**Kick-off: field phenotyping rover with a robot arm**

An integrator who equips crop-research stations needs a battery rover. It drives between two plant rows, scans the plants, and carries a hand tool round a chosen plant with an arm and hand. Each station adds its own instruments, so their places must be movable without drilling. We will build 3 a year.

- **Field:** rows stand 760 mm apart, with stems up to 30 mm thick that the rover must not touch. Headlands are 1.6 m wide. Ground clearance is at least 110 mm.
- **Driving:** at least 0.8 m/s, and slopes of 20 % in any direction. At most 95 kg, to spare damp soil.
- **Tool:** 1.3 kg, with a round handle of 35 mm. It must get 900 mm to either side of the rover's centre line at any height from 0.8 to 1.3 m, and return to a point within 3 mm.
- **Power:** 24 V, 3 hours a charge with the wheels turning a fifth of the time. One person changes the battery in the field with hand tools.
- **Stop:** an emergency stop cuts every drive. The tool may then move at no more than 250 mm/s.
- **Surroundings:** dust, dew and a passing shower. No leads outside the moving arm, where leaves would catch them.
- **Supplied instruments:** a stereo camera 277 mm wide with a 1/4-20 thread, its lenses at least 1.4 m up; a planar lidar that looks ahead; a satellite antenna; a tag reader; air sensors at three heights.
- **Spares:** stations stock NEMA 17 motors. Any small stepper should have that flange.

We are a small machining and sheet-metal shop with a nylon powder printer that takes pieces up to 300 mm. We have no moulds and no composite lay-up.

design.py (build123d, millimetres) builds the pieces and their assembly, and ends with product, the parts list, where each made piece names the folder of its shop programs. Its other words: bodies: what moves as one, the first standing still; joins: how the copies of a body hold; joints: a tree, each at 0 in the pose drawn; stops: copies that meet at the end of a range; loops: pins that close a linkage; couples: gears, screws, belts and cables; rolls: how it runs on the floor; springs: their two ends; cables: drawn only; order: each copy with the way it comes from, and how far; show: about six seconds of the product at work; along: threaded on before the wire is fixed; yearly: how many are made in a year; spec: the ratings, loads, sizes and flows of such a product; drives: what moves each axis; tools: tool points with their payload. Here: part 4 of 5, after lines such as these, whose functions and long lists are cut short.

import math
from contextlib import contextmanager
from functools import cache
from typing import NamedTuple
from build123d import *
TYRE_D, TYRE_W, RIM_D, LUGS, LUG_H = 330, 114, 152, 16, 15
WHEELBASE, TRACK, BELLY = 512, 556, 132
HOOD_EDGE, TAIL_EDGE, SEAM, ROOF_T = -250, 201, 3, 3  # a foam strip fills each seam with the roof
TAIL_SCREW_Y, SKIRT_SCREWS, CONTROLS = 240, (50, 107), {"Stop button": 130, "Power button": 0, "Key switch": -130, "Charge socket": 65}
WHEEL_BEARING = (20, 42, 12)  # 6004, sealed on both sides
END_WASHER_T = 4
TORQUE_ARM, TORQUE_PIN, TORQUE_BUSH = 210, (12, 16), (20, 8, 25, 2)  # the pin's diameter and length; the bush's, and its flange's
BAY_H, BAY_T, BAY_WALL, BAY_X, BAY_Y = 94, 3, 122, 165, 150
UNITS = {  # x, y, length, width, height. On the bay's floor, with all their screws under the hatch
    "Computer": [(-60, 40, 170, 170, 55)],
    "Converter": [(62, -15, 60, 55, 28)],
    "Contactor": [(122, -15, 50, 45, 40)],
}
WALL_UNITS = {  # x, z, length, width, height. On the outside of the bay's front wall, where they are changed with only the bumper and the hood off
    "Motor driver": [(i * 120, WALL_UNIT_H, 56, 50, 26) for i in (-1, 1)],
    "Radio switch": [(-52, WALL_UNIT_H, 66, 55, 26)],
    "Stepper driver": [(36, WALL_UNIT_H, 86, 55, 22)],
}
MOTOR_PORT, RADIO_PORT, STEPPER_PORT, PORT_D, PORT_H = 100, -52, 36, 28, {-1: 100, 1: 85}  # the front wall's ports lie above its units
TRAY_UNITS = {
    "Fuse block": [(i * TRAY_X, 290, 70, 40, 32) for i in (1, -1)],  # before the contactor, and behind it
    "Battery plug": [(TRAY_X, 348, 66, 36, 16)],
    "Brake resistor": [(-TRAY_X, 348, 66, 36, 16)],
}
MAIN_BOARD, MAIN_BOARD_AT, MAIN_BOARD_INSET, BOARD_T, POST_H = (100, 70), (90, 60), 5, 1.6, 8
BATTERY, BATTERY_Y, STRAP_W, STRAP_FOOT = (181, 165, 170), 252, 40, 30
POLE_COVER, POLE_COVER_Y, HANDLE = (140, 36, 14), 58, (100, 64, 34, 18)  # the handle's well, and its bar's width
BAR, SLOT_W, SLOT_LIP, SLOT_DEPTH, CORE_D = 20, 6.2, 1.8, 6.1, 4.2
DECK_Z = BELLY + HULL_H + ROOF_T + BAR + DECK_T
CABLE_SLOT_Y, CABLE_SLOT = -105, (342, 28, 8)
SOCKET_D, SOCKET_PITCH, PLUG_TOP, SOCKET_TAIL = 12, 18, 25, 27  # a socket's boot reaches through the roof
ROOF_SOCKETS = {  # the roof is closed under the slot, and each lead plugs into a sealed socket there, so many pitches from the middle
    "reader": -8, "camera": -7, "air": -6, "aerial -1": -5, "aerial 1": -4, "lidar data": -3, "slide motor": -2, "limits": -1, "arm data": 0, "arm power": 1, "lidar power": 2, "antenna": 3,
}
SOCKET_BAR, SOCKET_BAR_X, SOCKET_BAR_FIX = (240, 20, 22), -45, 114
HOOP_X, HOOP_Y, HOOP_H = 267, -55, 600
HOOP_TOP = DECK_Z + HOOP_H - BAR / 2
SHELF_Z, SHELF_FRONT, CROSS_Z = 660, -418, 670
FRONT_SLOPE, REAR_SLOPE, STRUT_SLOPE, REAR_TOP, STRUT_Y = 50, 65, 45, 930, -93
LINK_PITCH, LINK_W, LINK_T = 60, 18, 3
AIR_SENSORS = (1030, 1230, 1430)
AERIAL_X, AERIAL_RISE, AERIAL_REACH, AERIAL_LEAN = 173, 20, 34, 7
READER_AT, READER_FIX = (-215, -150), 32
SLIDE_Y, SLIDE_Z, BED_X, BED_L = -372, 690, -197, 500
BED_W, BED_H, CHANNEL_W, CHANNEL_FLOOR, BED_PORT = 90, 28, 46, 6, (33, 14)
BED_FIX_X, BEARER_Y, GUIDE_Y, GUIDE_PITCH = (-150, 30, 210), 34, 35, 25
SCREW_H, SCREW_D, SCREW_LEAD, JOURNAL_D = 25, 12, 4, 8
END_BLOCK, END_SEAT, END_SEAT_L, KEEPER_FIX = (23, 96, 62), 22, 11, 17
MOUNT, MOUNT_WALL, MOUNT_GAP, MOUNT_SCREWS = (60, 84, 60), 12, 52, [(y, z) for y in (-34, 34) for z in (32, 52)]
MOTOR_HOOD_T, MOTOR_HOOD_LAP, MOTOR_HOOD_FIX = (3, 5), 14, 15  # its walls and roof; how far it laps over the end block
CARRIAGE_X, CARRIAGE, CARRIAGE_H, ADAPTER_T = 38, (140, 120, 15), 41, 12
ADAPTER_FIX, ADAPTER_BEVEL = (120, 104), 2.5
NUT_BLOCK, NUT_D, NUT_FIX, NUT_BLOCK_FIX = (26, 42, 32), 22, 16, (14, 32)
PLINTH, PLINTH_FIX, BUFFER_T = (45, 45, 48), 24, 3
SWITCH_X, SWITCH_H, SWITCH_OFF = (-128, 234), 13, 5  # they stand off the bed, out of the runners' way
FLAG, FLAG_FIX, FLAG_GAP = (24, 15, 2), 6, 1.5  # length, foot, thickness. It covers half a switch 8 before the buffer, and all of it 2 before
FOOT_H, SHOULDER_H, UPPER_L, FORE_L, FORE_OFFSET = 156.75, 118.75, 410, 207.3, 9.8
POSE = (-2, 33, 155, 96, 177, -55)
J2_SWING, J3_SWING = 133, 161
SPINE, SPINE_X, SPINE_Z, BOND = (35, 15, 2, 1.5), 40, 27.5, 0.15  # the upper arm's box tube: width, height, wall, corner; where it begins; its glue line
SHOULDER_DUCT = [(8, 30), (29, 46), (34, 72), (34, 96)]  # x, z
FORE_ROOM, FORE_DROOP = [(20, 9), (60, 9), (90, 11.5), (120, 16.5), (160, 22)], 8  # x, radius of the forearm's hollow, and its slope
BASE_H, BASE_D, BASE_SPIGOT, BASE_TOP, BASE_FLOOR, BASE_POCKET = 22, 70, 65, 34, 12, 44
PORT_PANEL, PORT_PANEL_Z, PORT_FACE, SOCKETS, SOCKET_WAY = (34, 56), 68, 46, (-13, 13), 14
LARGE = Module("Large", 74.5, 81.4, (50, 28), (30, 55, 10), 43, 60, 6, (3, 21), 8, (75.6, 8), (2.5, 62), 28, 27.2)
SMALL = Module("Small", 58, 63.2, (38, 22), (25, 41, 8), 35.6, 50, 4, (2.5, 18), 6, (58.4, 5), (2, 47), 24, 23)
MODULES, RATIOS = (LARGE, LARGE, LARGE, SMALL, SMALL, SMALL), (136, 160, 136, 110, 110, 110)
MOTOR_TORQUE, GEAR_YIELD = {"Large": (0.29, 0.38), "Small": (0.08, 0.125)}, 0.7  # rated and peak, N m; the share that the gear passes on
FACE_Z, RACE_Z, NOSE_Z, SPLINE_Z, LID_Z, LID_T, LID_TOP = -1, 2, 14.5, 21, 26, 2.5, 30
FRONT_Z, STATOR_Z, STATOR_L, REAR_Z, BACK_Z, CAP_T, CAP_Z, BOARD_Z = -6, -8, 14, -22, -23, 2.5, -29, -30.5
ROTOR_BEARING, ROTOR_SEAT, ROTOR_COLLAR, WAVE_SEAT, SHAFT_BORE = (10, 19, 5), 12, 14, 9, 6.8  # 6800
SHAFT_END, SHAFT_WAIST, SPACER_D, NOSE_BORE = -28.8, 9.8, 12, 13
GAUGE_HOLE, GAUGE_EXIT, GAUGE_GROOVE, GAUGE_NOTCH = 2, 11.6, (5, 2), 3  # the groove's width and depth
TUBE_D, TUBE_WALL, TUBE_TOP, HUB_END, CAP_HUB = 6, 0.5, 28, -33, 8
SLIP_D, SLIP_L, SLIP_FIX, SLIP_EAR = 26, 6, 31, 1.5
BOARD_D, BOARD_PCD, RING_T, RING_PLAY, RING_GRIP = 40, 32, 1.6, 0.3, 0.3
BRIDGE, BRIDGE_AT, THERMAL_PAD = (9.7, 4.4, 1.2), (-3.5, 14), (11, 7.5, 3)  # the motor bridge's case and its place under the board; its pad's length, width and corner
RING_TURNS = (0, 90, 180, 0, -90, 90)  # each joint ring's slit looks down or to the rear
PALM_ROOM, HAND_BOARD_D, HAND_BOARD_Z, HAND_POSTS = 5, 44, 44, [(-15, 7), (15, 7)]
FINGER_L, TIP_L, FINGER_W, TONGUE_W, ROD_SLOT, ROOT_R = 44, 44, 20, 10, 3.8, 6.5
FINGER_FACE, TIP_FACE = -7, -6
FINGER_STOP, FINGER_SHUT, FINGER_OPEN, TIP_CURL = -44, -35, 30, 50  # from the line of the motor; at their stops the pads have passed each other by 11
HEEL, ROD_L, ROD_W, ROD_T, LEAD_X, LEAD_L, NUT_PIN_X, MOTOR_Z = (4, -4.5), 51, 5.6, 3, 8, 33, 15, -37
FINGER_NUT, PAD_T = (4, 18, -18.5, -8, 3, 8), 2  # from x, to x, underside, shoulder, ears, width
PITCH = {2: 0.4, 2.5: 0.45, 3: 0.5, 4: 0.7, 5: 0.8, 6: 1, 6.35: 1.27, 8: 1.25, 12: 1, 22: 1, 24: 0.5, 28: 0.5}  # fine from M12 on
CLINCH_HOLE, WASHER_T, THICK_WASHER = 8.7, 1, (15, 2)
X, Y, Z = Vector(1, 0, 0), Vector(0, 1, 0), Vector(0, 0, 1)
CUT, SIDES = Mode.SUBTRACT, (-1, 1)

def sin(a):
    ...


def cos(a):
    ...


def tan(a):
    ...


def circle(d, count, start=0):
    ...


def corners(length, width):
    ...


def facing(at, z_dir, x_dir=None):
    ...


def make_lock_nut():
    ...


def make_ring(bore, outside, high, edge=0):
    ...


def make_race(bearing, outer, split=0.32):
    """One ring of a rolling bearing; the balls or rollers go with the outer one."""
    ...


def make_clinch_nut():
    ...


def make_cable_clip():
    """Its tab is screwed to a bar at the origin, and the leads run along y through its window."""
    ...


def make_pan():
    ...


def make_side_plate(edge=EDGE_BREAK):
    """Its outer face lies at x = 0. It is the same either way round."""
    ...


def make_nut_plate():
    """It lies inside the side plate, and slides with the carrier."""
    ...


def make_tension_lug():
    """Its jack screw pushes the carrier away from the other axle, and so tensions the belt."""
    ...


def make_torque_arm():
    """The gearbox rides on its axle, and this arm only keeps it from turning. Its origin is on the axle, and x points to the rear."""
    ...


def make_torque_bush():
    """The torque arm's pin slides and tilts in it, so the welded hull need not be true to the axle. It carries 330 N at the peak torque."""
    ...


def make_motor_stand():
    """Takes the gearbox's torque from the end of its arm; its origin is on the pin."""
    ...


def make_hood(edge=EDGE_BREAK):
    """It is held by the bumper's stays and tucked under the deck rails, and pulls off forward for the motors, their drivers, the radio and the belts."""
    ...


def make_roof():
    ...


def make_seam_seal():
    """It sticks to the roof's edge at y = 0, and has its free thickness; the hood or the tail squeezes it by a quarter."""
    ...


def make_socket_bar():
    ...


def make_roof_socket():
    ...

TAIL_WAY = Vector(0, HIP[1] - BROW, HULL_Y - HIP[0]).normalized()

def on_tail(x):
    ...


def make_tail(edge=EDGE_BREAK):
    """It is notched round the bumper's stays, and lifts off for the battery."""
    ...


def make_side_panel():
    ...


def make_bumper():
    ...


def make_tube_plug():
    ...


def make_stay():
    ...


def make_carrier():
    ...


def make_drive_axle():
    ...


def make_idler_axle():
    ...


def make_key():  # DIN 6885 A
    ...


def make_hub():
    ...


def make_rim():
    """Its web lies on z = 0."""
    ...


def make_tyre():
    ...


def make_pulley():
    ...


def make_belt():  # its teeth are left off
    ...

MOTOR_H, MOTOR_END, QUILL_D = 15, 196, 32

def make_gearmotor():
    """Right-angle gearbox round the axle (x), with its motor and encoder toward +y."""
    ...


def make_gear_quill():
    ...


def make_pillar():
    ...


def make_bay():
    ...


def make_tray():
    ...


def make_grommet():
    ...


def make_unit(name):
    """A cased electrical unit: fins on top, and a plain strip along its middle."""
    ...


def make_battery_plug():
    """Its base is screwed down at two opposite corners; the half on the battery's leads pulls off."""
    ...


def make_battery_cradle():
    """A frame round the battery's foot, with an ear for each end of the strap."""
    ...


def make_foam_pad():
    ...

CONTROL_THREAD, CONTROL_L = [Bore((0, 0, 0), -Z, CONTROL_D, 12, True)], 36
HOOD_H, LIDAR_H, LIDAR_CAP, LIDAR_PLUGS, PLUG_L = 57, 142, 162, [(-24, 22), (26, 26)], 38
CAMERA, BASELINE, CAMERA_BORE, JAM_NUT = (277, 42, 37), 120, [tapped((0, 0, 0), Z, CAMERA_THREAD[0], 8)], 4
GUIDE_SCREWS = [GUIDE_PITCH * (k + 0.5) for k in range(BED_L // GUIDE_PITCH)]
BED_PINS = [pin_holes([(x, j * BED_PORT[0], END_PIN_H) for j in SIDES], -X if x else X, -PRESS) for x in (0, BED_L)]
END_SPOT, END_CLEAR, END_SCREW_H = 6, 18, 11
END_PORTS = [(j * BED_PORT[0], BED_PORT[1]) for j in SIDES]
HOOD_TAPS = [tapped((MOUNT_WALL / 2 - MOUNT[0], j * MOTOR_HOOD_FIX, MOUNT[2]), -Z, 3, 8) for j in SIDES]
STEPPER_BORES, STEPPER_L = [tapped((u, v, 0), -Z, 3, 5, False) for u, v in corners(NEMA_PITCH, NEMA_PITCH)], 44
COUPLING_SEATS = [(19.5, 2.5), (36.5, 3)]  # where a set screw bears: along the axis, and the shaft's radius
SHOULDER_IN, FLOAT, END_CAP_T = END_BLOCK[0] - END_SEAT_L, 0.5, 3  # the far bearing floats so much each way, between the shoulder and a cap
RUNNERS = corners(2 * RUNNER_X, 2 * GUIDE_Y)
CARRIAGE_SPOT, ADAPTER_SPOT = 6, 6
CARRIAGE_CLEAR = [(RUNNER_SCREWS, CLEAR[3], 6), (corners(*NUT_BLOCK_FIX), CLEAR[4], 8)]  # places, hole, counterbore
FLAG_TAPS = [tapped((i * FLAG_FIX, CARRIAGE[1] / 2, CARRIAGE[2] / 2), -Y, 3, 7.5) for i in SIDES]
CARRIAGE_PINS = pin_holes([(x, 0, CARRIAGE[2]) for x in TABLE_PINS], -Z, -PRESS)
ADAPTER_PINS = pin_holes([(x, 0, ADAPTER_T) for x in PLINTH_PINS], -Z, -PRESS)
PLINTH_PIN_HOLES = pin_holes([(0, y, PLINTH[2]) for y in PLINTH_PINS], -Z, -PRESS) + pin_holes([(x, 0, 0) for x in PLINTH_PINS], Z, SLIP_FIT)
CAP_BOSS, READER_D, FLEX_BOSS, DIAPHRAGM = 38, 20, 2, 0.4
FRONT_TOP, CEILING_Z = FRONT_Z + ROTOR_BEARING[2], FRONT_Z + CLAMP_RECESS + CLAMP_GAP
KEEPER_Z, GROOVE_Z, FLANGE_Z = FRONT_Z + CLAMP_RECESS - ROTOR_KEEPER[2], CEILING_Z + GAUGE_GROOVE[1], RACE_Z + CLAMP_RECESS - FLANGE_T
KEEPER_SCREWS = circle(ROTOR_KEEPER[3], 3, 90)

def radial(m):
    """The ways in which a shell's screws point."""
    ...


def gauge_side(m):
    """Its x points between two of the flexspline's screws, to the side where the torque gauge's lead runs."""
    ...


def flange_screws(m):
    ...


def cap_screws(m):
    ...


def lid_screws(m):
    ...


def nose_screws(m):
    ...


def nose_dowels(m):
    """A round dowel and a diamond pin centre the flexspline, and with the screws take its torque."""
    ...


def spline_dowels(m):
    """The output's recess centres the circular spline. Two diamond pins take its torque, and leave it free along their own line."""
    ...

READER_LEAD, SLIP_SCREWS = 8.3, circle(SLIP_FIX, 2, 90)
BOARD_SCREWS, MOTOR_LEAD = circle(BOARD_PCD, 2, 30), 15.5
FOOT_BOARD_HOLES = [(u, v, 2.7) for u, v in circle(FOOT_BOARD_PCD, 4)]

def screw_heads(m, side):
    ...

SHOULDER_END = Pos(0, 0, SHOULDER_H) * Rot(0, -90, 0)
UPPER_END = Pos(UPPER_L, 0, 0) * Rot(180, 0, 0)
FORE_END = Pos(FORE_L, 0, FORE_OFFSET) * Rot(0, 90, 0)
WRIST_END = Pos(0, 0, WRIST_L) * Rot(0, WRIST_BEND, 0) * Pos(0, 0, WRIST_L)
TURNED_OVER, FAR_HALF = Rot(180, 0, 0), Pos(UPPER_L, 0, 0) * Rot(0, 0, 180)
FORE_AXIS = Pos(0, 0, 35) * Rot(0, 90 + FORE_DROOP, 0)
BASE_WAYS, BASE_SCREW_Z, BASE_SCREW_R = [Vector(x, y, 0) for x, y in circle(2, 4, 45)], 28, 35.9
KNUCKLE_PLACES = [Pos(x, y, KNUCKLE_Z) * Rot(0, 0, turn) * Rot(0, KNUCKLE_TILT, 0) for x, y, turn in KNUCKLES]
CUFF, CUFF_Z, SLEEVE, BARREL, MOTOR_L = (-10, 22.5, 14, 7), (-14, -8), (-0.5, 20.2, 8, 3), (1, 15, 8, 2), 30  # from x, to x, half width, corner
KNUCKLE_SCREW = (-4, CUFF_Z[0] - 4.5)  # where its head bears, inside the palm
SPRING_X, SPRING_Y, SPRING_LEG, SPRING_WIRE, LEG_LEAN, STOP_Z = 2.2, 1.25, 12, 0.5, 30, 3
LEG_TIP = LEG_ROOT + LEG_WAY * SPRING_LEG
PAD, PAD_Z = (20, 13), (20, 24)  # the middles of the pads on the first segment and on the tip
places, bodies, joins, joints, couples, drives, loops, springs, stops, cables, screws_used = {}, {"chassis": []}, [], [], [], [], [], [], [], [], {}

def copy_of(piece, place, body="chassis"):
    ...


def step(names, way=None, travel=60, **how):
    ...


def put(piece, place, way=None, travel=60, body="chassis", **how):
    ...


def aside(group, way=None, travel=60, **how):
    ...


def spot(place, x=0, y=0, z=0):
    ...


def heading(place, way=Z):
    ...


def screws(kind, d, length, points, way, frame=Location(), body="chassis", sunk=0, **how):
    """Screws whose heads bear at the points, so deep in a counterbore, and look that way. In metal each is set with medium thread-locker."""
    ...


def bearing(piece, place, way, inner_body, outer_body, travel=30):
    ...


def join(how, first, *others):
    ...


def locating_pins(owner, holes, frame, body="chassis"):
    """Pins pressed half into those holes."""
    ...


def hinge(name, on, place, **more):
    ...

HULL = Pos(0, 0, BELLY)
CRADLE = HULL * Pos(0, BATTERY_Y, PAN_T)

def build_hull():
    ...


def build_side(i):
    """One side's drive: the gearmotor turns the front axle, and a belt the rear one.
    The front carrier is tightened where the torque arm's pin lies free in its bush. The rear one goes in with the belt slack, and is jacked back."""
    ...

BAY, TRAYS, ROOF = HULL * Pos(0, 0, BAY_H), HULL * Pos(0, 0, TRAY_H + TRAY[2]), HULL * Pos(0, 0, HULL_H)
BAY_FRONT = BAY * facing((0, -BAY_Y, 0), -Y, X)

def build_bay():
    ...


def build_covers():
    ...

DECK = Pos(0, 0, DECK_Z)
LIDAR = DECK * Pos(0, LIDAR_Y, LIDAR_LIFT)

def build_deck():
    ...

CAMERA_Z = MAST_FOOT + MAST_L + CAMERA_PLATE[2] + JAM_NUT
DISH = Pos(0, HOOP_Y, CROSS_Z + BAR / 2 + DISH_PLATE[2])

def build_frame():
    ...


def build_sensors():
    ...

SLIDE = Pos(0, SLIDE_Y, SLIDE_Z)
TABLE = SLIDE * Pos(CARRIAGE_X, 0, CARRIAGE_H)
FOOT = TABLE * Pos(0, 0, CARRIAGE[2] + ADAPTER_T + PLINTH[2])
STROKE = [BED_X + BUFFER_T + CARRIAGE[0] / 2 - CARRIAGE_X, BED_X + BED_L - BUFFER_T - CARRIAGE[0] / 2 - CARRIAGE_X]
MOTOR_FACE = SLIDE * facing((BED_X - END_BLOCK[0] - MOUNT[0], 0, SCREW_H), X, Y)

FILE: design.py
def build_slide():
    axis, nut = SLIDE * facing((BED_X, 0, SCREW_H), X, Y), SLIDE * facing((CARRIAGE_X - NUT_BLOCK[0] / 2, 0, SCREW_H), X, Y)
    with aside("slide", Z, 120):
        bed = put("Slide bed", SLIDE * Pos(BED_X, 0, 0))
        for holes in BED_PINS:
            locating_pins(bed, holes, SLIDE * Pos(BED_X, 0, 0))
        for j in SIDES:
            runners = [copy_of("Runner", SLIDE * Pos(CARRIAGE_X + x, y, BED_H), "carriage") for x, y in RUNNERS if y * j > 0]
            step([copy_of("Guide rail", SLIDE * Pos(BED_X, j * GUIDE_Y, BED_H)), *runners], Z)
        clear = [x for x in GUIDE_SCREWS if all(abs(BED_X + x - CARRIAGE_X - u) > 27 for u, _ in RUNNERS)]
        screws("Cap", 3, 8, [(BED_X + x, j * GUIDE_Y, BED_H + 3.5) for x in clear for j in SIDES], Z, SLIDE)
        run_off = {f"Runner-{k + 1}": (CARRIAGE[0], 0, 0) for k in range(len(RUNNERS))}
        screws("Cap", 3, 8, [(BED_X + x, j * GUIDE_Y, BED_H + 3.5) for x in GUIDE_SCREWS if x not in clear for j in SIDES], Z, SLIDE, path=[(0, 0, 15)], aside=run_off)
        with aside("ball screw", Z):
            step(unit := [copy_of("Ball screw", axis, "slide screw"), copy_of("Ball nut", nut, "carriage")])
            put("Nut block", nut, X, 330, "carriage")
            screws("Cap", 4, 16, [(j * NUT_FIX, 0, -8) for j in SIDES], -Z, nut, "carriage")
        for i, x in zip(SIDES, (BED_X - END_BLOCK[0], BED_X + BED_L + END_BLOCK[0])):
            end = SLIDE * facing((x, 0, 0), X * i, Y * i)
            with aside(f"end block {i}", X * i, 70):
                end_block = put("End block", end)
                join("press", end_block, put("Dust ring", end * Pos(0, SCREW_H, -END_BLOCK[0]), X * -i, 10))
            screws("Cap", 5, 30, [(u, v, -END_SPOT) for u, v in END_PORTS], Z, end)
            screws("Button", 4, 6, [(x + END_BLOCK[0] / 2 * -i, -END_BLOCK[1] / 2, END_SCREW_H)], -Y, SLIDE)
            rings = bearing("Thrust bearing" if i < 0 else "Screw bearing", end * Pos(0, SCREW_H, FLOAT * (i > 0) - END_SEAT_L), X * i, "slide screw", "chassis", 60)
            join("press", unit[0], rings[0])
            join("glue", end_block, put("Buffer", end * Pos(0, CARRIAGE_H + 8, -END_BLOCK[0]), X * -i, 10))
            if i < 0:
                put("Lock nut", end * Pos(0, SCREW_H, 0), -X, body="slide screw")
                put("Bearing keeper", end * Pos(0, SCREW_H, 0), -X)
                screws("Cap", 3, 8, [(j * KEEPER_FIX, SCREW_H, LINK_T) for j in SIDES], Z, end)
            else:
                join("press", end_block, put("End cap", end * Pos(0, SCREW_H, 0), X, 10))
        put("Coupling", MOTOR_FACE, -X, body="slide screw")
        with aside("slide motor", -X):
            put("Motor mount", SLIDE * Pos(BED_X - END_BLOCK[0], 0, 0))
            motor = [copy_of("Stepper stack", MOTOR_FACE * Pos(0, 0, 8 - STEPPER_L)), copy_of("Stepper rotor", MOTOR_FACE, "slide screw")]
            step(motor + [copy_of("Stepper front", MOTOR_FACE), copy_of("Stepper back", MOTOR_FACE)], -X)
            screws("Cap", 3, 16, [(*b.at[:2], MOUNT_WALL) for b in STEPPER_BORES], Z, MOTOR_FACE)
        step([copy_of("Set screw", MOTOR_FACE * facing((0, r + 6, z), Y), "slide screw") for z, r in COUPLING_SEATS], Z)
        screws("Cap", 4, 65, [(MOTOR_FACE.position.X, y, z) for y, z in MOUNT_SCREWS], -X, SLIDE)
        put("Motor hood", mount := SLIDE * Pos(BED_X - END_BLOCK[0], 0, 0), Z)
        screws("Cap", 3, 12, [Vector(b.at) + Z * MOTOR_HOOD_T[1] for b in HOOD_TAPS], Z, mount)
        for piece, off in (("Switch spacer", 0), ("Limit switch", SWITCH_OFF)):
            step([copy_of(piece, SLIDE * facing((x, BED_W / 2 + off, SWITCH_H), Y, -X)) for x in SWITCH_X], Y)
        screws("Button", 3, 14, [(x, BED_W / 2 + SWITCH_OFF + 3, SWITCH_H) for x in SWITCH_X], Y, SLIDE)
        locating_pins(put("Carriage", TABLE, Z, body="carriage"), CARRIAGE_PINS, TABLE, "carriage")
        for (points, _, _), size, length in zip(CARRIAGE_CLEAR, (3, 4), (12, 14)):
            screws("Cap", size, length, [(u, v, CARRIAGE[2] - CARRIAGE_SPOT) for u, v in points], Z, TABLE, "carriage")
        put("Switch flag", TABLE, Y, 30, "carriage")
        screws("Cap", 3, 8, [Vector(b.at) + Y * FLAG[2] for b in FLAG_TAPS], Y, TABLE, "carriage")
        put("Adapter", TABLE * Pos(0, 0, CARRIAGE[2]), Z, body="carriage")
        screws("Cap", 5, 16, [(u, v, CARRIAGE[2] + ADAPTER_T - ADAPTER_SPOT) for u, v in corners(*ADAPTER_FIX)], Z, TABLE, "carriage")
    screws("Cap", 5, 22, [(x, j * BEARER_Y, SLOT_DEPTH - BAR) for x in BED_FIX_X for j in SIDES], -Z, SLIDE, sunk=SLOT_DEPTH)
    joints.append({"name": "slide", "type": "slide", "on": "chassis", "moves": "carriage", "at": tuple(nut.position), "axis": (1, 0, 0), "range": STROKE})
    hinge("slide screw", "chassis", axis)
    stops.extend({"joint": "slide", "at": at, "between": ["Carriage-1", f"Buffer-{k + 1}"]} for k, at in enumerate(STROKE))
    couples.append({"follows": "slide screw", "drive": "slide", "ratio": -360 / SCREW_LEAD, "between": unit, "unit": True})
    drives.append({"joint": "slide", "by": motor, "rated": 250, "peak": 600, "speed": 60})


LINKS = ("carriage", "shoulder", "upper arm", "forearm", "first wrist", "second wrist", "hand")
FIXED, MOVED = [], []  # each module's frame on the motor's side and on the output's
for end, angle in zip((FOOT * Pos(0, 0, FOOT_H), SHOULDER_END, UPPER_END, FORE_END, WRIST_END, WRIST_END), POSE):
    FIXED.append(MOVED[-1] * end if MOVED else end)
    MOVED.append(FIXED[-1] * Rot(0, 0, angle))


def build_module(k):
    m, fixed, moved, on, moves, name = MODULES[k], FIXED[k], MOVED[k], LINKS[k], LINKS[k + 1], f"J{k + 1}"
    up, rotor, size = heading(fixed), f"{name} rotor", MODULES[k].name + " "
    with aside(name, up):
        housing = put(size + "housing", fixed, body=on)
        with aside(name + " output", up, 30):
            output = put(size + "output", moved, body=moves)
            rings = bearing(size + "roller bearing", moved * Pos(0, 0, RACE_Z), -up, on, moves)
            flange = put(size + "bearing flange", moved, -up, 10, moves)
            screws("Countersunk", m.flange[0], 8, [(u, v, FLANGE_Z) for u, v in flange_screws(m)], -Z, moved, moves)
            join("press", flange, put(size + "seal", moved, -up, 10, moves))
        join("press", housing, rings[0])
        join("press", output, rings[1])
        put(size + "lock ring", fixed, up, 20, on)
        for owner, frame, body, holes, first in ((housing, fixed, on, nose_dowels(m), "Dowel"), (output, moved, moves, spline_dowels(m), "Diamond pin")):
            seats = [frame * facing(Vector(b.at) - Z * (b.depth - 0.5), Z, (*b.at[:2], 0)) for b in holes]  # a diamond pin's lands face round the axis
            step(pins := [copy_of(pin, seat, body) for pin, seat in zip((first, "Diamond pin"), seats)], up, 20)
            join("press", owner, *pins)
        with aside(name + " cup", up, 30):
            join("glue", put(size + "flexspline", fixed, body=on), put(size + "torque gauge", fixed, up, 30, on))
        screws("Cap", m.nose[0], 8, [(u, v, NOSE_Z + FLEX_BOSS) for u, v in nose_screws(m)], Z, fixed, on)
        # The gauge's lead is fed up from the motor's side with its plug behind it, soldered to the gauge, and potted in its hole and groove.
        front = bearing("Rotor bearing", fixed * Pos(0, 0, FRONT_Z), -up, rotor, on)
        join("press", housing, front[1])
        put("Rotor keeper", fixed, -up, 30, on)
        screws("Countersunk", 2, 6, [(u, v, KEEPER_Z) for u, v in KEEPER_SCREWS], -Z, fixed, on)
        join("glue", housing, stator := put(size + "stator", fixed, -up, 30, on))
        with aside(rotor, -up, 70):  # the front bearing's inner ring is backed through the nose
            shaft = put("Rotor shaft", fixed, body=rotor)
            join("press", shaft, magnets := put(size + "rotor", fixed, -up, 30, rotor))
            rear = bearing("Rotor bearing", fixed * Pos(0, 0, REAR_Z - ROTOR_BEARING[2]), -up, rotor, on, 45)
        join("press", shaft, front[0], rear[0])
        put("Rotor spacer", fixed, up, 30, rotor)
        join("press", shaft, wave := put(size + "wave generator", fixed, up, 20, rotor))  # the shaft's rear end is still bare, and stands on the press's anvil
        spline = put(size + "circular spline", moved, up, 20, moves)
        join("glue", shaft, put("Encoder magnet", fixed * Pos(0, 0, SHAFT_END), -up, 10, rotor))
        with aside(name + " cap", -up, 70):
            cap = put(size + "cap", fixed, body=on)
            join("press", cap, tube := put("Wire tube", fixed * Pos(0, 0, HUB_END), -up, 70, on))
            join("glue", cap, tube)  # it is pressed in with retaining compound
            join("press", cap, put("Wave washer", fixed, up, 70, on))
            join("glue", cap, put("Lead bush", fixed * Pos(-MOTOR_LEAD, 0), -up, 10, on))
        screws("Cap", 2, 6, [(u, v, BACK_Z - CAP_T) for u, v in cap_screws(m)], -Z, fixed, on)
        step([copy_of("Board spacer", fixed * Pos(u, v, BOARD_Z), on) for u, v in BOARD_SCREWS], -up, 10)
        board = fixed * Pos(0, 0, BOARD_Z) * TURNED_OVER
        join("glue", cap, put("Thermal pad", board * Pos(*BRIDGE_AT), body=on, in_place="poured"))
        put("Joint board", board, -up, 10, on)
        screws("Cap", 2, 6, [(u, v, BOARD_Z - BOARD_T) for u, v in BOARD_SCREWS], -Z, fixed, on)
        join("glue", tube, put("Angle disc", fixed * Pos(0, 0, TUBE_TOP - 1.4), up, 10, on))
        with aside(name + " lid", up, 20):
            lid = put(size + "lid", moved, body=moves)
            join("glue", lid, put("Angle reader", moved * Pos(0, 0, TUBE_TOP), -up, 10, moves))
        screws("Countersunk", 2.5, 12, [(u, v, LID_Z + LID_T) for u, v in lid_screws(m)], Z, moved, moves)
        step(slip := [copy_of("Slip ring", moved, moves), copy_of("Slip ring rotor", fixed, on)], up, 20)
        join("press", tube, slip[1])
        screws("Cap", 2, 4, [(u, v, LID_TOP + SLIP_EAR) for u, v in SLIP_SCREWS], Z, moved, moves)
    swing = {1: J2_SWING, 2: J3_SWING}.get(k)  # within it, the controller keeps the arm off the frame and off itself
    hinge(name, on, fixed, moves=moves, **({"range": [-swing - POSE[k], swing - POSE[k]]} if swing else {}))
    hinge(rotor, on, fixed)
    couples.append({"follows": rotor, "drive": name, "ratio": RATIOS[k], "between": [wave, spline], "unit": True})
    rated, peak = (math.floor(torque * RATIOS[k] * GEAR_YIELD) for torque in MOTOR_TORQUE[m.name])
    drives.append({"joint": name, "by": [stator, magnets], "rated": rated, "peak": peak, "speed": 36 if m is LARGE else 48})


def radial_screws(m, frame, side, body, sideways=False):
    """Where another link stands in their line, the screws come in from the side."""
    for at, way in zip(screw_heads(m, side), radial(m)):
        how = {"path": [tuple(heading(frame, way) * 40), tuple(heading(frame) * 120)]} if sideways else {}
        screws("Countersunk", 3, m.reach, [at], way, frame, body, **how)


def build_finger(n, base):
    """The nut pushes a rod against the tip's heel: the finger closes straight until it touches, and then the tip curls against its spring.
    The rod's lever is 9 to 18 at the knuckle and 2 to 6 at the tip's hinge, so a grip on the tip's pad keeps the finger straight."""
    first, tip, push, nut, screw = (f"finger {n}{part}" for part in ("", " tip", " rod", " nut", " screw"))
    near = base * Rot(0, FINGER_SHUT, 0)
    far = near * Pos(0, 0, FINGER_L)
    heel = spot(Rot(0, FINGER_SHUT, 0), HEEL[0], 0, FINGER_L + HEEL[1])
    pin = Vector(NUT_PIN_X, 0, heel.Z - math.sqrt(ROD_L**2 - (heel.X - NUT_PIN_X) ** 2))
    up, side, motor = heading(base), heading(base, Y), base * Pos(LEAD_X, 0, MOTOR_Z)
    crosswise = lambda frame, x, z, length: frame * facing((x, -length / 2, z), Y)
    with aside(first, up, 90):
        knuckle = put("Knuckle", base, body="hand")
        with aside(push, up, 40):
            block_nut = put("Finger nut", base * Pos(0, 0, pin.Z), body=nut)
            put("Push rod", base * facing(pin - Y * (ROD_T / 2), Y, heel - pin), up, 20, push)
            join("press", block_nut, put("Nut pin", crosswise(base, pin.X, pin.Z, FINGER_NUT[5]), side, 15, nut))
        step(unit := [copy_of("Finger motor", motor, "hand"), copy_of("Finger screw", motor, screw)], -up)
        join("glue", knuckle, unit[0])
        with aside(tip, path=[tuple(heading(near, way)) for way in ((-1, 0, 9), (-32, 0, 24))]):
            proximal = put("Finger segment", near, body=first)
            with aside(tip + " spring", heading(near), 30):
                distal = put("Finger tip", far, body=tip)
                spring = put("Tip spring", far, -heading(near), 30, first)
            join("glue", proximal, put("Tip pin", crosswise(far, 0, 0, FINGER_W), side, 30, first))
            for frame, x, z, owner, body in ((near, FINGER_FACE, PAD_Z[0], proximal, first), (far, TIP_FACE, PAD_Z[1], distal, tip)):
                join("glue", owner, put("Finger pad", frame * facing((x, 0, z), -X, Z), heading(near, -X), 10, body))
        join("glue", knuckle, put("Knuckle pin", crosswise(base, 0, 0, 2 * CUFF[2]), side, 35, "hand"))
        join("glue", distal, put("Heel pin", crosswise(far, *HEEL, TONGUE_W), side, 25, tip))
    put("Knuckle screw", base * facing((KNUCKLE_SCREW[0], 0, KNUCKLE_SCREW[1]), -Z), -up, 120, "hand")
    hinge(first, "hand", crosswise(base, 0, 0, 0), range=[FINGER_STOP - FINGER_SHUT, FINGER_OPEN - FINGER_SHUT])
    hinge(tip, first, crosswise(far, 0, 0, 0), range=[-TIP_CURL, 0], after={first: FINGER_OPEN - FINGER_SHUT})
    joints.append({"name": nut, "type": "slide", "on": "hand", "moves": nut, "at": tuple(spot(base, LEAD_X, 0, pin.Z)), "axis": tuple(up)})
    hinge(push, nut, crosswise(base, pin.X, pin.Z, 0))
    hinge(screw, "hand", motor)
    loops.append({"between": [push, tip], "at": tuple(spot(far, HEEL[0], 0, HEEL[1])), "axis": tuple(side)})
    couples.append({"follows": screw, "drive": nut, "ratio": -360 / PITCH[4], "between": [unit[1], block_nut]})
    springs.append({"copy": spring, "from": [first, tuple(spot(far, *LEG_TIP))], "to": [tip, tuple(spot(far, SPRING_X, SPRING_Y, SPRING_LEG))]})
    stops.extend({"joint": tip, "at": at, "between": [distal, proximal]} for at in (0, -TIP_CURL))
    stops.append({"joint": first, "at": FINGER_STOP - FINGER_SHUT, "between": [proximal, knuckle]})
    drives.append({"joint": first, "by": unit, "rated": 0.7, "peak": 2, "speed": 22})  # it acts through nut, rod and tip, and is stated at the knuckle


def build_hand():
    frame, up = MOVED[5], heading(MOVED[5])
    palm = put("Palm", frame, body="hand")
    for n, place in enumerate(KNUCKLE_PLACES):
        build_finger(n + 1, frame * place)
    join("glue", palm, put("Palm plate", frame, path=[tuple(up * 12), tuple(heading(frame, X) * 70)], body="hand"))
    put("Hand board", frame * Pos(0, 0, HAND_BOARD_Z + BOARD_T) * TURNED_OVER, -up, body="hand")
    step([copy_of("Tapping screw", frame * facing((u, v, HAND_BOARD_Z), -Z), "hand") for u, v in HAND_POSTS], -up, 60)
    bond_collar(SMALL, frame, palm, "hand")


def bond_collar(m, frame, shell, body):
    """Bonds a collar into a shell's end, in a jig that sets the two ends' axes."""
    join("glue", shell, collar := put(m.name + " collar", frame, -heading(frame), 20, body))
    return collar


def build_link(k):
    """The shell behind module k with its collars; gives the collar that takes the next module."""
    frame, body = MOVED[k], LINKS[k + 1]
    near = far = put(("Shoulder", "Upper arm", "Forearm", "Wrist", "Wrist")[k], frame, body=body)
    if body == "upper arm":
        spine = put("Spine", frame, heading(frame, X), UPPER_L / 2, body)
        far = put("Upper arm", frame * FAR_HALF, heading(frame, X), UPPER_L / 2, body)
        join("glue", spine, near, far)
    bond_collar(MODULES[k], frame, near, body)
    return bond_collar(MODULES[k + 1], FIXED[k + 1] * TURNED_OVER, far, body)


def build_joint(k, carrier):
    """Puts a module into the collar that carries it, and the rest of the arm onto the module."""
    m, body, up = MODULES[k], LINKS[k + 1], heading(MOVED[k])
    build_module(k)
    radial_screws(m, FIXED[k], -1, LINKS[k])
    with aside(body, up, 150 if body == "forearm" else 60):
        if body == "hand":
            build_hand()
        elif body == "forearm":  # the forearm, the wrist and the hand are built on the bench
            build_joint(k + 1, build_link(k))
        else:
            collar = build_link(k)
    radial_screws(m, MOVED[k], 1, body, body == "forearm")
    join("clamp", carrier, put(m.name + " joint ring", FIXED[k] * Rot(0, 0, RING_TURNS[k]), body=LINKS[k], in_place="opened"))
    if body not in ("hand", "forearm"):
        build_joint(k + 1, collar)


def build_arm():
    locating_pins("Adapter-1", ADAPTER_PINS, FOOT * Pos(0, 0, -PLINTH[2] - ADAPTER_T), "carriage")
    locating_pins(put("Plinth", FOOT * Pos(0, 0, -PLINTH[2]), Z, body="carriage"), PLINTH_PIN_HOLES[:2], FOOT * Pos(0, 0, -PLINTH[2]), "carriage")
    put("Foot base", FOOT, Z, body="carriage")
    screws("Cap", 5, 70, [(u, v, BASE_FLOOR) for u, v in corners(PLINTH_FIX, PLINTH_FIX)], Z, FOOT, "carriage")
    step([copy_of("Foot board post", FOOT * Pos(u, v, BASE_TOP), "carriage") for u, v, _ in FOOT_BOARD_HOLES], Z)
    put("Foot board", FOOT * Pos(0, 0, BASE_TOP + 2), Z, body="carriage")
    screws("Cap", 2.5, 8, [(u, v, BASE_TOP + 2 + BOARD_T) for u, v, _ in FOOT_BOARD_HOLES], Z, FOOT, "carriage")
    with aside("foot", Z, 75):
        shell = put("Foot", FOOT, body="carriage")
        with aside("port panel", Y, 30):
            join("glue", shell, put("Port panel", FOOT, body="carriage"))
            for z in SOCKETS:
                put("Socket", FOOT * facing((0, PORT_FACE, PORT_PANEL_Z + z), Y, X), Y, 20, "carriage")
                put("Socket nut", FOOT * facing((0, PORT_FACE - 3, PORT_PANEL_Z + z), -Y, X), -Y, 20, "carriage")
    for way in BASE_WAYS:
        screws("Countersunk", 3, 8, [way * BASE_SCREW_R + Z * BASE_SCREW_Z], way, FOOT, "carriage")
    build_joint(0, shell)


build_hull()
for side in SIDES:
    build_side(side)
build_bay()
build_covers()
build_deck()
build_frame()
build_slide()
build_sensors()
build_arm()


# ---------------------------------------------------------------- cables
# Supply rails. A lead that is drawn as one has two or more cores; only the battery's, the contactor's and the brake resistor's are single.
#   24 V battery, 20 Ah over two hours, 60 A fuse in the pack, by 10 mm2 through the battery plug to the first fuse block:
#     the contactor (60 A, 10 mm2), the converter and the charge socket (10 A, 1.5 mm2 each), the vehicle board (2 A, 0.25 mm2)
#   24 V drives, behind the contactor, in the second fuse block:
#     two motor drivers and their motors (25 A, 4 mm2 each), the stepper driver (5 A, 0.75 mm2), the arm (10 A, 1.5 mm2)
#   24 V arm bus, 9.6 A with all nine motors at their peaks: two cores of 0.5 mm2 and two contacts of 5.5 A a pole, slip rings of 10 A
#   12 V 10 A from the converter: computer (5 A, 0.75 mm2), radio switch and lidar (2 A, 0.25 mm2 each); the computer's ports feed camera, antenna, tag reader and air sensors
#   3.3 V 0.6 A on each board, from its own step-down converter
# Drivers and inputs
#   Power button: switches the vehicle board on, and through it the converter
#   Stop button and key switch: in series with the contactor's coil, through the vehicle board, so each cuts all drives
#   Contactor, dropped: lays the brake resistor across the drives' rail. A motor that is turned feeds it through its bridge's diodes,
#     so the wheels are braked, and the arm, which has no holding brakes, sinks at 8 degrees a second at most with its payload
#   Wheel motors: a motor driver each, on the bay's front wall above it; their encoders: the vehicle board, by a lead through that wall
#   Slide motor: the stepper driver, by a lead along the right strut; the two limit switches: the vehicle board, beside that lead
#   Arm: power and RS-485 by two hanging leads to the foot board, and on by a flat bus cable through each joint's tube and slip ring
#   J1 to J6: motor with thermistor, rotor encoder and torque gauge on the module's joint board, which limits the current;
#     the output encoder too, by three cores and three slip rings of its own
#   Fingers: motor and quadrature encoder on the hand board, one bridge each, at half duty for their 12 V and limited to 0.5 A;
#     they find their zero by the current at the open end, at a fifth of that; their lead screws hold a grip without power
#   Lidar and aerials: the radio switch; camera, antenna, air sensors and tag reader: the computer
#   Every lead above the deck ends in a roof socket, and goes on from there in the bay

SHEATH, RED_WIRE, RIBBON, SEA_GREEN = "black rubber", "red plastic", "#b8762a plastic", "#3aa0b0 plastic"


def way_through(points, r, body):
    """Points and directions along a line whose corners are rounded to r."""
    points = [Vector(*p) for p in points]
    runs = [b - a for a, b in zip(points, points[1:])]
    marks = [(points[0], runs[0])]
    for p, a, b in zip(points[1:], runs, runs[1:]):
        back = r * tan(a.get_angle(b) / 2)
        marks += [(p - a.normalized() * back, a), (p + b.normalized() * back, b)]
    marks.append((points[-1], runs[-1]))
    return [[body, tuple(p), tuple(way.normalized())] for p, way in marks]


def cable(d, points, finish=SHEATH, body="chassis", r=None):
    cables.append({"d": d, "finish": finish, "through": way_through(points, r or 3.5 * d, body)})


def within(frame, *points):
    return [spot(frame, *p) for p in points]


def terminal(name, along=0, k=0):
    frame, (x, y, _, _, high) = next((frame, units[name][k]) for frame, units in ((BAY * Pos(0, 0, BAY_T), UNITS), (BAY_FRONT, WALL_UNITS), (TRAYS, TRAY_UNITS)) if name in units)
    return spot(frame, x + along, y, high)

def board_plug(x, y):
    return spot(BAY, MAIN_BOARD_AT[0] + x, MAIN_BOARD_AT[1] + y, BAY_T + POST_H + BOARD_T)


def down_to(end, level):
    return [(end.X, end.Y, level), end]


def jumper(d, start, end, level, finish=SHEATH):
    cable(d, down_to(start, level)[::-1] + down_to(end, level), finish)


def roof_socket(name, z):
    return spot(ROOF, ROOF_SOCKETS[name] * SOCKET_PITCH, CABLE_SLOT_Y, ROOF_T + SOCKET_BAR[2] + z)


def to_roof(name, above):
    """From that height above the deck down to a socket's plug."""
    return down_to(roof_socket(name, PLUG_TOP), DECK_Z + above)


# Where the vehicle board's plugs stand.
MAIN_PLUGS = {
    "supply": (-32, 28), "coil": (-18, 28), "stop": (-4, 28), "key": (10, 28), "power": (24, 28), "computer": (-40, 12), "arm": (-40, -2), "stepper": (-40, -17),
    "driver -1": (-26, -28), "driver 1": (-8, -28), "encoder -1": (10, -28), "encoder 1": (28, -28), "limit -1": (41, -12), "limit 1": (41, 2), "converter": (41, 15),
}
FRONT_PORT_Z, PORT_Z = (BELLY + BAY_H + PORT_H[j] for j in SIDES)


def to_port(x, u, v, start):
    """From a unit on a tray through the bay's rear port at x, off its middle by u and v."""
    z = PORT_Z + v
    return [start, (start.X, start.Y, z), (x + u, BAY_Y + 70, z), (x + u, BAY_Y - 30, z)]


def through_port(x, u, v, start, end, level):
    return to_port(x, u, v, start) + down_to(end, level)


def to_front(x, u, v, end, out):
    """Through the bay's front port at x, off its middle by u and v, and in a bow that stands so far out to a unit on the wall."""
    return [(x + u, 26 - BAY_Y, FRONT_PORT_Z + v), (x + u, end.Y - out, FRONT_PORT_Z + v), end - Y * out, end]


def wall_lead(d, start, level, x, u, v, name, along, k=0):
    """From a place in the bay, by that level, to a unit on the front wall."""
    cable(d, down_to(start, level)[::-1] + to_front(x, u, v, terminal(name, along, k), 3.5 * d + 4), r=3 * d + 1)


def wire_hull():
    plug = {name: board_plug(*at) for name, at in MAIN_PLUGS.items()}
    supply, switched = (lambda along: terminal("Fuse block", along)), (lambda along: terminal("Fuse block", along, 1))
    for i, finish in zip(SIDES, (SHEATH, RED_WIRE)):
        pole, half = spot(CRADLE, POLE_COVER[0] / 2, POLE_COVER_Y + 5 * i, BATTERY[2] + POLE_COVER[2] / 2), terminal("Battery plug", -5 * i - 11)
        cable(6, [pole, pole + X * 30, *down_to(half, pole.Z - 12)], finish)
        jumper(6, terminal("Battery plug", 11 + 5 * i), supply(24 + 5 * i), 282, finish)
    cable(6, through_port(145, 5, 0, supply(10), terminal("Contactor", 17), 310), RED_WIRE)
    cable(6, through_port(-145, -4, 6, switched(-18), terminal("Contactor", 7), 345), RED_WIRE)
    left, right = to_port(145, -3, -6, supply(0)), to_port(-145, -4, -6, switched(-28))
    cable(6, left + right[::-1])
    cable(4, through_port(-145, 5, 0, terminal("Brake resistor", 18), terminal("Contactor", -3), 334), RED_WIRE)
    jumper(4, terminal("Brake resistor", -20), switched(-10), 270)
    cable(6, through_port(110, -4, -5, supply(-18), terminal("Converter", -22), 285))
    cable(3, through_port(110, 5, -6, supply(-9), plug["supply"], 290))
    cable(5, to_port(-110, -7, -5, switched(-3)) + [(STEPPER_PORT + 5, -80, FRONT_PORT_Z - 12)] + to_front(STEPPER_PORT, 5, -3, terminal("Stepper driver", 34), 20))
    cable(6, through_port(-110, -6, 3, switched(5), roof_socket("arm power", -SOCKET_TAIL), 314))
    jumper(2, plug["converter"], terminal("Converter", 22), 280)
    jumper(5, terminal("Converter", -12), terminal("Computer", 75), 302)
    jumper(2, plug["computer"], terminal("Computer", 66), 296)
    jumper(2, plug["coil"], terminal("Contactor", -20), 290)
    wall_lead(3, terminal("Converter", -4), 300, RADIO_PORT, 7, -4, "Radio switch", 27)
    wall_lead(2, terminal("Computer", -75), 300, RADIO_PORT, -7, -5, "Radio switch", -28)
    wall_lead(2, plug["stepper"], 306, STEPPER_PORT, -1, -7, "Stepper driver", 10)
    for k, i in enumerate(SIDES):
        x, motor_top = i * MOTOR_PORT, TYRE_D / 2 + MOTOR_H + 33
        feed = to_port(-110, 4, 5 * i, switched(20 + 6 * i)) + [(x + 3 * i, -75, FRONT_PORT_Z + 3)]
        cable(9, feed + to_front(x, 3 * i, 3, terminal("Motor driver", 20 * i, k), 30)[1:], r=28)
        wall_lead(2, plug[f"driver {i}"], 310, x, 0, -7, "Motor driver", 4 * i, k)
        start = terminal("Motor driver", -20 * i, k)
        cable(9, [start, start - Y * 29, (x, start.Y - 29, motor_top)], r=27)
        encoder = to_front(x, -8 * i, 0, Vector(x - 8 * i, -185, motor_top - 1.5), 0)
        cable(3, down_to(plug[f"encoder {i}"], 316)[::-1] + encoder[:3])
    for k, name in enumerate(CONTROLS):  # each lead hangs in a loop, so that the tail can be laid aside
        back = HULL.position + on_tail(CONTROLS[name]) - TAIL_WAY * CONTROL_L
        turn, x, y, low, high = back - TAIL_WAY * 11, 104 + 4 * k, BATTERY_Y + 90 + 3 * k, BELLY + 25 + 4 * k, 285
        if name == "Charge socket":
            cable(6, [back, turn, (turn.X, turn.Y + 8, low + 20), (x + 2, turn.Y + 8, low + 20), (x + 2, y - 15, high), *down_to(supply(-27), high)], r=18)
            continue
        drop = [(turn.X / 4, y, turn.Z - 20), (turn.X / 4, y, low)]
        way = [(x, y, low), (x, y, high), (x, BAY_Y + 70, high), (x, BAY_Y + 30, PORT_Z + 5), (x, BAY_Y - 30, PORT_Z + 5)]
        cable(2.5, [back, turn, *drop, *way, *down_to(plug[name.split()[0].lower()], PORT_Z + 5)])
    for name, d, end, level in (
        ("reader", 3, terminal("Computer", -68), 312), ("camera", 4, terminal("Computer", -58), 316), ("air", 3, terminal("Computer", -48), 320),
        ("limits", 2, plug["limit -1"], 338), ("limits", 2, plug["limit 1"], 341),
        ("lidar power", 3, terminal("Converter", 6), 322), ("arm data", 3, plug["arm"], 336), ("antenna", 4, terminal("Computer", 55), 324),
    ):
        jumper(d, roof_socket(name, -SOCKET_TAIL), end, level)
    for name, d, x, u, v, unit, along in (
        ("aerial -1", 2, RADIO_PORT, -8, 3, "Radio switch", -18), ("aerial 1", 2, RADIO_PORT, -5, 7, "Radio switch", -8),
        ("lidar data", 5, RADIO_PORT, 1, 2, "Radio switch", 10), ("slide motor", 4, STEPPER_PORT, -5, 3, "Stepper driver", -20),
    ):
        wall_lead(d, roof_socket(name, -SOCKET_TAIL), FRONT_PORT_Z + v, x, u, v, unit, along)


def wire_deck():
    behind, inside = HOOP_Y + BAR / 2 + 4, HOOP_X - BAR / 2 - 5
    for (u, v), name in zip(LIDAR_PLUGS, ("lidar data", "lidar power")):
        top, down = spot(LIDAR, u, v, LIDAR_CAP + PLUG_L), to_roof(name, 45)
        cable(6, [top, top + Z * 45, (top.X, top.Y + 95, top.Z + 45), (down[1].X, -205, DECK_Z + 45), *down], r=22)
    antenna = spot(DISH, 20, -54)
    cable(5, [antenna, antenna - Z * 50, (80, -128, 560), (84, -124, 490), *to_roof("antenna", 50)], SEA_GREEN, r=25)
    reader, down = spot(DECK, READER_AT[0] + 22, READER_AT[1], 33), to_roof("reader", 33)
    cable(3, [reader, (down[1].X, reader.Y, reader.Z), *down])

    def down_post(off, z, name):
        """Through the clips behind the right post from that height, and across the deck to the slot."""
        return [(off - inside, behind, z), (off - inside, behind, DECK_Z + 36), *to_roof(name, 36)]

    back = Vector(-14, HOOP_Y + CAMERA[1] / 2, CAMERA_Z + CAMERA[2] / 2)
    mast = [back, back + Y * 18, back + Vector(0, 18, -45), (back.X, behind, back.Z - 90), (back.X, behind, HOOP_TOP + 4)]
    cable(4, mast + down_post(-1, HOOP_TOP + 4, "camera"))
    y = behind
    for low, high in zip(AIR_SENSORS, AIR_SENSORS[1:]):
        cable(3, [(-4, y, high + 12), (-4, y, low + 56)])
    cable(3, [(-4, y, AIR_SENSORS[0] + 12), (-4, y, HOOP_TOP - 4)] + down_post(3, HOOP_TOP - 4, "air"))
    for i in SIDES:
        stud, z = Vector(i * AERIAL_X, HOOP_Y, CROSS_Z + BAR / 2 + AERIAL_RISE - 8), CROSS_Z + BAR / 2 + 3
        run = CROSS_Z - 2 * i - 3
        cable(2, [stud, (stud.X, stud.Y, z), (stud.X, behind, z), (stud.X, behind, run)] + down_post(7.5 + 1.2 * i, run, f"aerial {i}"), r=6.2)

    def down_strut(off, z, name):
        """From behind the slide through the clip on the right strut to the slot."""
        y, u, foot, low = SLIDE_Y + 62, off - inside, STRUT_Y + (BAR / 2 + 4) / sin(STRUT_SLOPE), CABLE_SLOT_Y - 10 - 0.8 * off
        on_strut = lambda y: (foot - y) * tan(STRUT_SLOPE)
        return [(u, y, z), (u, y, DECK_Z + on_strut(y)), (u, low, DECK_Z + on_strut(low)), *to_roof(name, on_strut(low))]

    motor = spot(MOTOR_FACE, 21, 0, 4 - STEPPER_L)
    cable(4, [motor, (motor.X, SLIDE_Y + 62, motor.Z)] + down_strut(0, motor.Z, "slide motor"))
    for i, x in zip(SIDES, SWITCH_X):
        switch = spot(SLIDE, x, BED_W / 2 + SWITCH_OFF + 6.5, SWITCH_H + 6)
        run = down_strut(6.5 + 1.5 * i, SLIDE_Z + 2 - 2 * i, "limits")
        cable(2, [switch, (x, switch.Y, run[0][2]), *run])
    for z, i, name in zip(SOCKETS, (1, -1), ("arm data", "arm power")):  # each hangs in a loop, for the slide's travel
        start, down = spot(FOOT, 0, PORT_FACE + 32, PORT_PANEL_Z + z), to_roof(name, 43)
        loop, x = way_through([start, start + Y * 45, start + Vector(45 * i, 75, -75)], 30, "carriage")[:-1], down[1].X
        cables.append({"d": 6, "finish": SHEATH, "through": loop + [["chassis", (x, CABLE_SLOT_Y - 50, DECK_Z + 43), (0, 1, 0)]] + way_through([(x, CABLE_SLOT_Y - 30, DECK_Z + 43), *down], 21, "chassis")[1:]})


# Where the plugs stand in each board's own frame, and how far they are turned. The mouths of the bus plugs and the fingers' face the rim.
JOINT_PLUGS = {"bus in": (0, -12.3, 0), "bus out": (0, 12.3, 180), "motor": (-7.5, 0, 270), "gauge": (-14, -6, 90), "encoder": (12.5, 8.5, 90)}
HAND_PLUGS = {"bus": (0, -14.5, 0), "fingers": [(0, 17.5, 180), (17.5, 2, 90), (-17.5, 2, 270)]}
FOOT_PLUGS = {"power": (0, 6, 0), "data": (0, 19, 0), "bus": (0, -14, 0)}
MOUTH, BUS_T, LEAD_H = 4, 1.4, BOARD_T + 1


def into_mouth(board, plug, *way):
    """A lead's last points, by that way into a side-entry plug; the way counts from the mouth, with y out of it."""
    return within(board * Pos(*plug[:2], LEAD_H) * Rot(0, 0, plug[2] + 180) * Pos(0, MOUTH, 0), *way, (0, 0, 0))


def bus(points, body):
    cable(BUS_T, points, RIBBON, body, 3 * BUS_T)


def joint_board(k):
    return FIXED[k] * Pos(0, 0, BOARD_Z) * TURNED_OVER


# The slip ring's stem has loose cores, which fill 29 % of the wire tube. They pass it with their crimped contacts bare, and these then
# latch into the plugs' housings, from which they can be drawn again. The motor's leads pass the cap and the board in the same way.
POWER_CORE, SIGNAL_CORE, GAUGE_CORE, BUS_PITCH = 1.1, 0.7, 0.6, 2  # PTFE wire of 0.34, 0.05 and 0.03 mm2; the plug's pitch
BUS_CORES = [  # in the order of the plug's contacts: diameter, place in the tube, colour
    (POWER_CORE, (1.65, 0), RED_WIRE), (POWER_CORE, (0.55, 0), RED_WIRE), (POWER_CORE, (-0.55, 0), SHEATH), (POWER_CORE, (-1.65, 0), SHEATH),
    (SIGNAL_CORE, (-0.5, 1.1), RIBBON), (SIGNAL_CORE, (-1.25, 1.1), RIBBON),
]
ENCODER_CORES, CORE_RISE, CORE_SWING = [(0.1, -1.1), (0.85, -1.1), (1.2, 1.1)], 5.4, -4  # the bus turns into its plug from so far above and beside its mouth


def wire_module(k):
    m, fixed, board, on, over = MODULES[k], FIXED[k], joint_board(k), LINKS[k], BOARD_T + 3.2
    onto = lambda name, frame=board: within(frame, (*JOINT_PLUGS[name][:2], over), (*JOINT_PLUGS[name][:2], BOARD_T))
    stem = BOARD_Z - TUBE_TOP + 4
    for n, (d, at, finish) in enumerate(BUS_CORES):
        x = BUS_PITCH * (2.5 - n)
        turn = into_mouth(board * Pos(x, 0, 0), JOINT_PLUGS["bus out"], (CORE_SWING, -MOUTH, CORE_RISE), (CORE_SWING, 3.6, CORE_RISE), (0, 3.6, 0))
        cable(d, within(board, (*at, stem), (*at, LEAD_H + CORE_RISE)) + turn, finish, on, 3 * d)
    for n, at in enumerate(ENCODER_CORES):
        cable(SIGNAL_CORE, within(board, (*at, stem), (*at, over)) + onto("encoder", board * Pos(0, 1.2 * (n - 1), 0)), RIBBON, on)
    cable(0.8, within(MOVED[k], (READER_LEAD, 0, TUBE_TOP + 1), (READER_LEAD, 0, LID_TOP + 1)), RIBBON, LINKS[k + 1])
    for d, finish, (u, v) in [*((0.7, RED_WIRE, at) for at in circle(0.9, 3)), (0.4, RIBBON, (-0.7, 0))]:  # the three phases and the thermistor
        shifted = board * Pos(u, v, 0)
        cable(d, within(shifted, (-MOTOR_LEAD, 0, BOARD_Z - STATOR_Z + STATOR_L), (-MOTOR_LEAD, 0, over)) + onto("motor", shifted), finish, on)
    floor, nose, wall, rim, low = NOSE_Z + FLEX_BOSS, m.nose[1] / 2, m.motor[0] / 2 + 1.1, BOARD_D / 2 + 1.3, CEILING_Z + GAUGE_CORE
    for u, v in corners(GAUGE_CORE, GAUGE_CORE):  # the gauge's four cores: over the boss, down the nose, along the groove and round the board's rim
        arch = [(nose + 5.5 - u, floor + 0.2), (nose + 5.5 - u, floor + 2.35 - u), (nose + u, floor + 2.35 - u), (nose + u, NOSE_Z)]
        way = [(GAUGE_EXIT + 0.1 + u, low + u), (wall + u, low + u), (wall + u, BACK_Z - CAP_T - 1), (rim + u, BOARD_Z), (rim + u, BOARD_Z - over)]
        cable(GAUGE_CORE, within(fixed * gauge_side(m), *[(r, v, z) for r, z in arch + way]) + onto("gauge", board * Pos(0, 4 * u + 2 * v, 0)), RIBBON, on, 3 * GAUGE_CORE)


def coil(frame, r, start, sweep, z0, z1=None):
    """Points round the frame's z, from that angle on through that sweep, and from one height to another."""
    steps = round(abs(sweep) / 45)
    return within(frame, *[(r * cos(start + sweep * n / steps), r * sin(start + sweep * n / steps), z0 + ((z0 if z1 is None else z1) - z0) * n / steps) for n in range(steps + 1)])


def wire_arm():
    """Each bus lead has a service loop. It is plugged in with the next module's board held 60 clear of the collar, and is laid back into the shell as the module goes home."""
    board, rim, z = FOOT * Pos(0, 0, BASE_TOP + 2), SLIP_D / 2, LID_TOP + SLIP_L / 2
    for socket, name, cores, top in zip(SOCKETS, ("data", "power"), ([(2, 0, SHEATH)], [(2.4, -2.5, SHEATH), (2.4, 2.5, RED_WIRE)]), (92, 114)):
        for d, u, finish in cores:  # they stand in a bow, and are plugged in with the foot held 75 above its base
            start, end, side = (u, PORT_FACE - 11, PORT_PANEL_Z + socket), spot(board, FOOT_PLUGS[name][0] + u, FOOT_PLUGS[name][1], BOARD_T), math.copysign(1, socket)
            bow = [start, (u, 25, start[2]), (u + 12 * side, 18, start[2] + 14), (u + 14 * side, 14, top), (u, 0, top)]
            cable(d, within(FOOT, *bow) + down_to(end, end.Z + 30), finish, "carriage", 3 * d)
    into_joint = lambda k, *way: into_mouth(joint_board(k), JOINT_PLUGS["bus in"], *way)
    bus(into_mouth(board, FOOT_PLUGS["bus"], (0, 4.5, 12), (0, 4.5, 0))[::-1] + coil(FOOT, 27, -45, 450, 56, 102) + into_joint(0, (0, 5, 10), (0, 5, 0)), "carriage")
    round_rim = lambda k: coil(joint_board(k), 25.5, 150, -210, 1.5) + into_joint(k, (0, 6, 0))
    wrist = lambda k: within(MOVED[k], (*circle(SLIP_D, 1, 65)[0], z + 1.5)) + coil(MOVED[k], 22.5, 75, 175, z + 1.5) + coil(joint_board(k + 1), 20, 125, 90, 13, 9) + into_joint(k + 1, (9, 5.5, 3), (0, 5.5, 0))
    links = [  # from the slip ring's rim through each link, and into the next board
        within(MOVED[0], (rim, 0, z), (19, 0, z), *[(u, 0, v) for u, v in SHOULDER_DUCT[1:3]]) + round_rim(1),
        within(MOVED[1], (rim, 0, z), (20, 0, z), (SPINE_X - 8, 0, z - 2.5), (UPPER_L - SPINE_X + 8, 0, z - 2.5)) + round_rim(2),
        within(MOVED[2], (rim, 0, z), (20, 0, z), spot(FORE_AXIS, z=FORE_ROOM[3][0])) + coil(joint_board(3), 15, 90, 495, 30, 14) + into_joint(3, (0, 5, 8), (0, 5, 0)),
        wrist(3),
        wrist(4),
    ]
    for k, way in enumerate(links):
        bus(way, LINKS[k + 1])
    hand = MOVED[5]
    board = hand * Pos(0, 0, HAND_BOARD_Z + BOARD_T) * TURNED_OVER
    loop = [(u, -v, z + 1) for u, v in circle(48, 8)[1:6]]  # it is plugged in with the hand held 100 away, and then coils over the lid
    bus(within(hand, (rim, 0, z), (24, 0, z), *loop) + into_mouth(board, HAND_PLUGS["bus"], (9, 5.5, 3), (0, 5.5, 0)), "hand")
    for place, plug in zip(KNUCKLE_PLACES, HAND_PLUGS["fingers"]):
        z = MOTOR_Z - MOTOR_L + 3
        for y, finish in ((-1.2, RED_WIRE), (0, SHEATH), (1.2, RIBBON)):  # the motor's two leads, and the encoder's; they go round the board's rim
            end = into_mouth(board * Pos(heading(Rot(0, 0, plug[2]), X) * y), plug, (0, 3.5, -7), (0, 3.5, 0))
            cable(0.8, within(hand * place, (LEAD_X - 5, y, z), (LEAD_X - 8, y, z)) + end, finish, "hand", 2.4)


for module in range(len(MODULES)):
    wire_module(module)
wire_hull()
wire_deck()
wire_arm()


def placed(piece, shape):
    return [place * shape for place in places[piece]]


if __name__ == "__main__":
    assembly = Compound(children=[
        *placed("Pan", make_pan()),  # Pan
        *placed("Battery cradle", make_battery_cradle()),  # Battery cradle
        *placed("Tray", make_tray()),  # Tray
        *placed("Nut plate", make_nut_plate()),  # Nut plate
        *placed("Tension lug", make_tension_lug()),  # Tension lug
        *placed("Seam seal", make_seam_seal()),  # Seam seal
        *placed("Socket bar", make_socket_bar()),  # Socket bar
        *placed("Roof socket", make_roof_socket()),  # Roof socket
        *placed("Foam pad", make_foam_pad()),  # Foam pad
        *placed("Washer", make_ring(5.3, 10, WASHER_T)),  # Washer
        *placed("Thick washer", make_ring(5.3, *THICK_WASHER)),  # Thick washer
        *placed("Frame nut", make_lock_nut()),  # Frame nut
        *placed("Cable clip", make_cable_clip()),  # Cable clip
        *placed("Side plate", make_side_plate()),  # Side plate
        *placed("Motor stand", make_motor_stand()),  # Motor stand
        *placed("Torque arm", make_torque_arm()),  # Torque arm
        *placed("Torque pin", make_ring(5.3, *TORQUE_PIN, 0.8)),  # Torque pin
        *placed("Torque bush", make_torque_bush()),  # Torque bush
        *placed("Hood", make_hood()),  # Hood
        *placed("Roof", make_roof()),  # Roof
        *placed("Tail", make_tail()),  # Tail
        *placed("Side panel", make_side_panel()),  # Side panel
        *placed("Bumper", make_bumper()),  # Bumper
        *placed("Stay", make_stay()),  # Stay
        *placed("Tube plug", make_tube_plug()),  # Tube plug
        *placed("Clinch nut", make_clinch_nut()),  # Clinch nut
        *placed("Bearing carrier", make_carrier()),  # Bearing carrier
        *placed("Drive axle", make_drive_axle()),  # Drive axle
        *placed("Idler axle", make_idler_axle()),  # Idler axle
        *placed("Hub", make_hub()),  # Hub
        *placed("Wheel bearing inner", make_race(WHEEL_BEARING, False)),  # Wheel bearing inner
        *placed("Wheel bearing outer", make_race(WHEEL_BEARING, True)),  # Wheel bearing outer
        *placed("Key", make_key()),  # Key
        *placed("End washer", make_ring(8.4, 30, END_WASHER_T)),  # End washer
        *placed("Pulley", make_pulley()),  # Pulley
        *placed("Belt", make_belt()),  # Belt
        *placed("Gearmotor", make_gearmotor()),  # Gearmotor
        *placed("Gearbox quill", make_gear_quill()),  # Gearbox quill
        *placed("Rim", make_rim()),  # Rim
        *placed("Tyre", make_tyre()),  # Tyre
        *placed("Pillar", make_pillar()),  # Pillar
        *placed("Bay", make_bay()),  # Bay
        *placed("Grommet", make_grommet()),  # Grommet
        *placed("Computer", make_unit("Computer")),  # Computer
        *placed("Motor driver", make_unit("Motor driver")),  # Motor driver
        *placed("Stepper driver", make_unit("Stepper driver")),  # Stepper driver
        *placed("Radio switch", make_unit("Radio switch")),  # Radio switch
        *placed("Converter", make_unit("Converter")),  # Converter
        *placed("Contactor", make_unit("Contactor")),  # Contactor
        *placed("Fuse block", make_unit("Fuse block")),  # Fuse block
        *placed("Brake resistor", make_unit("Brake resistor")),  # Brake resistor
        *placed("Battery plug", make_battery_plug()),  # Battery plug
        *placed("Board post", make_ring(3.2, 6, POST_H)),  # Board post
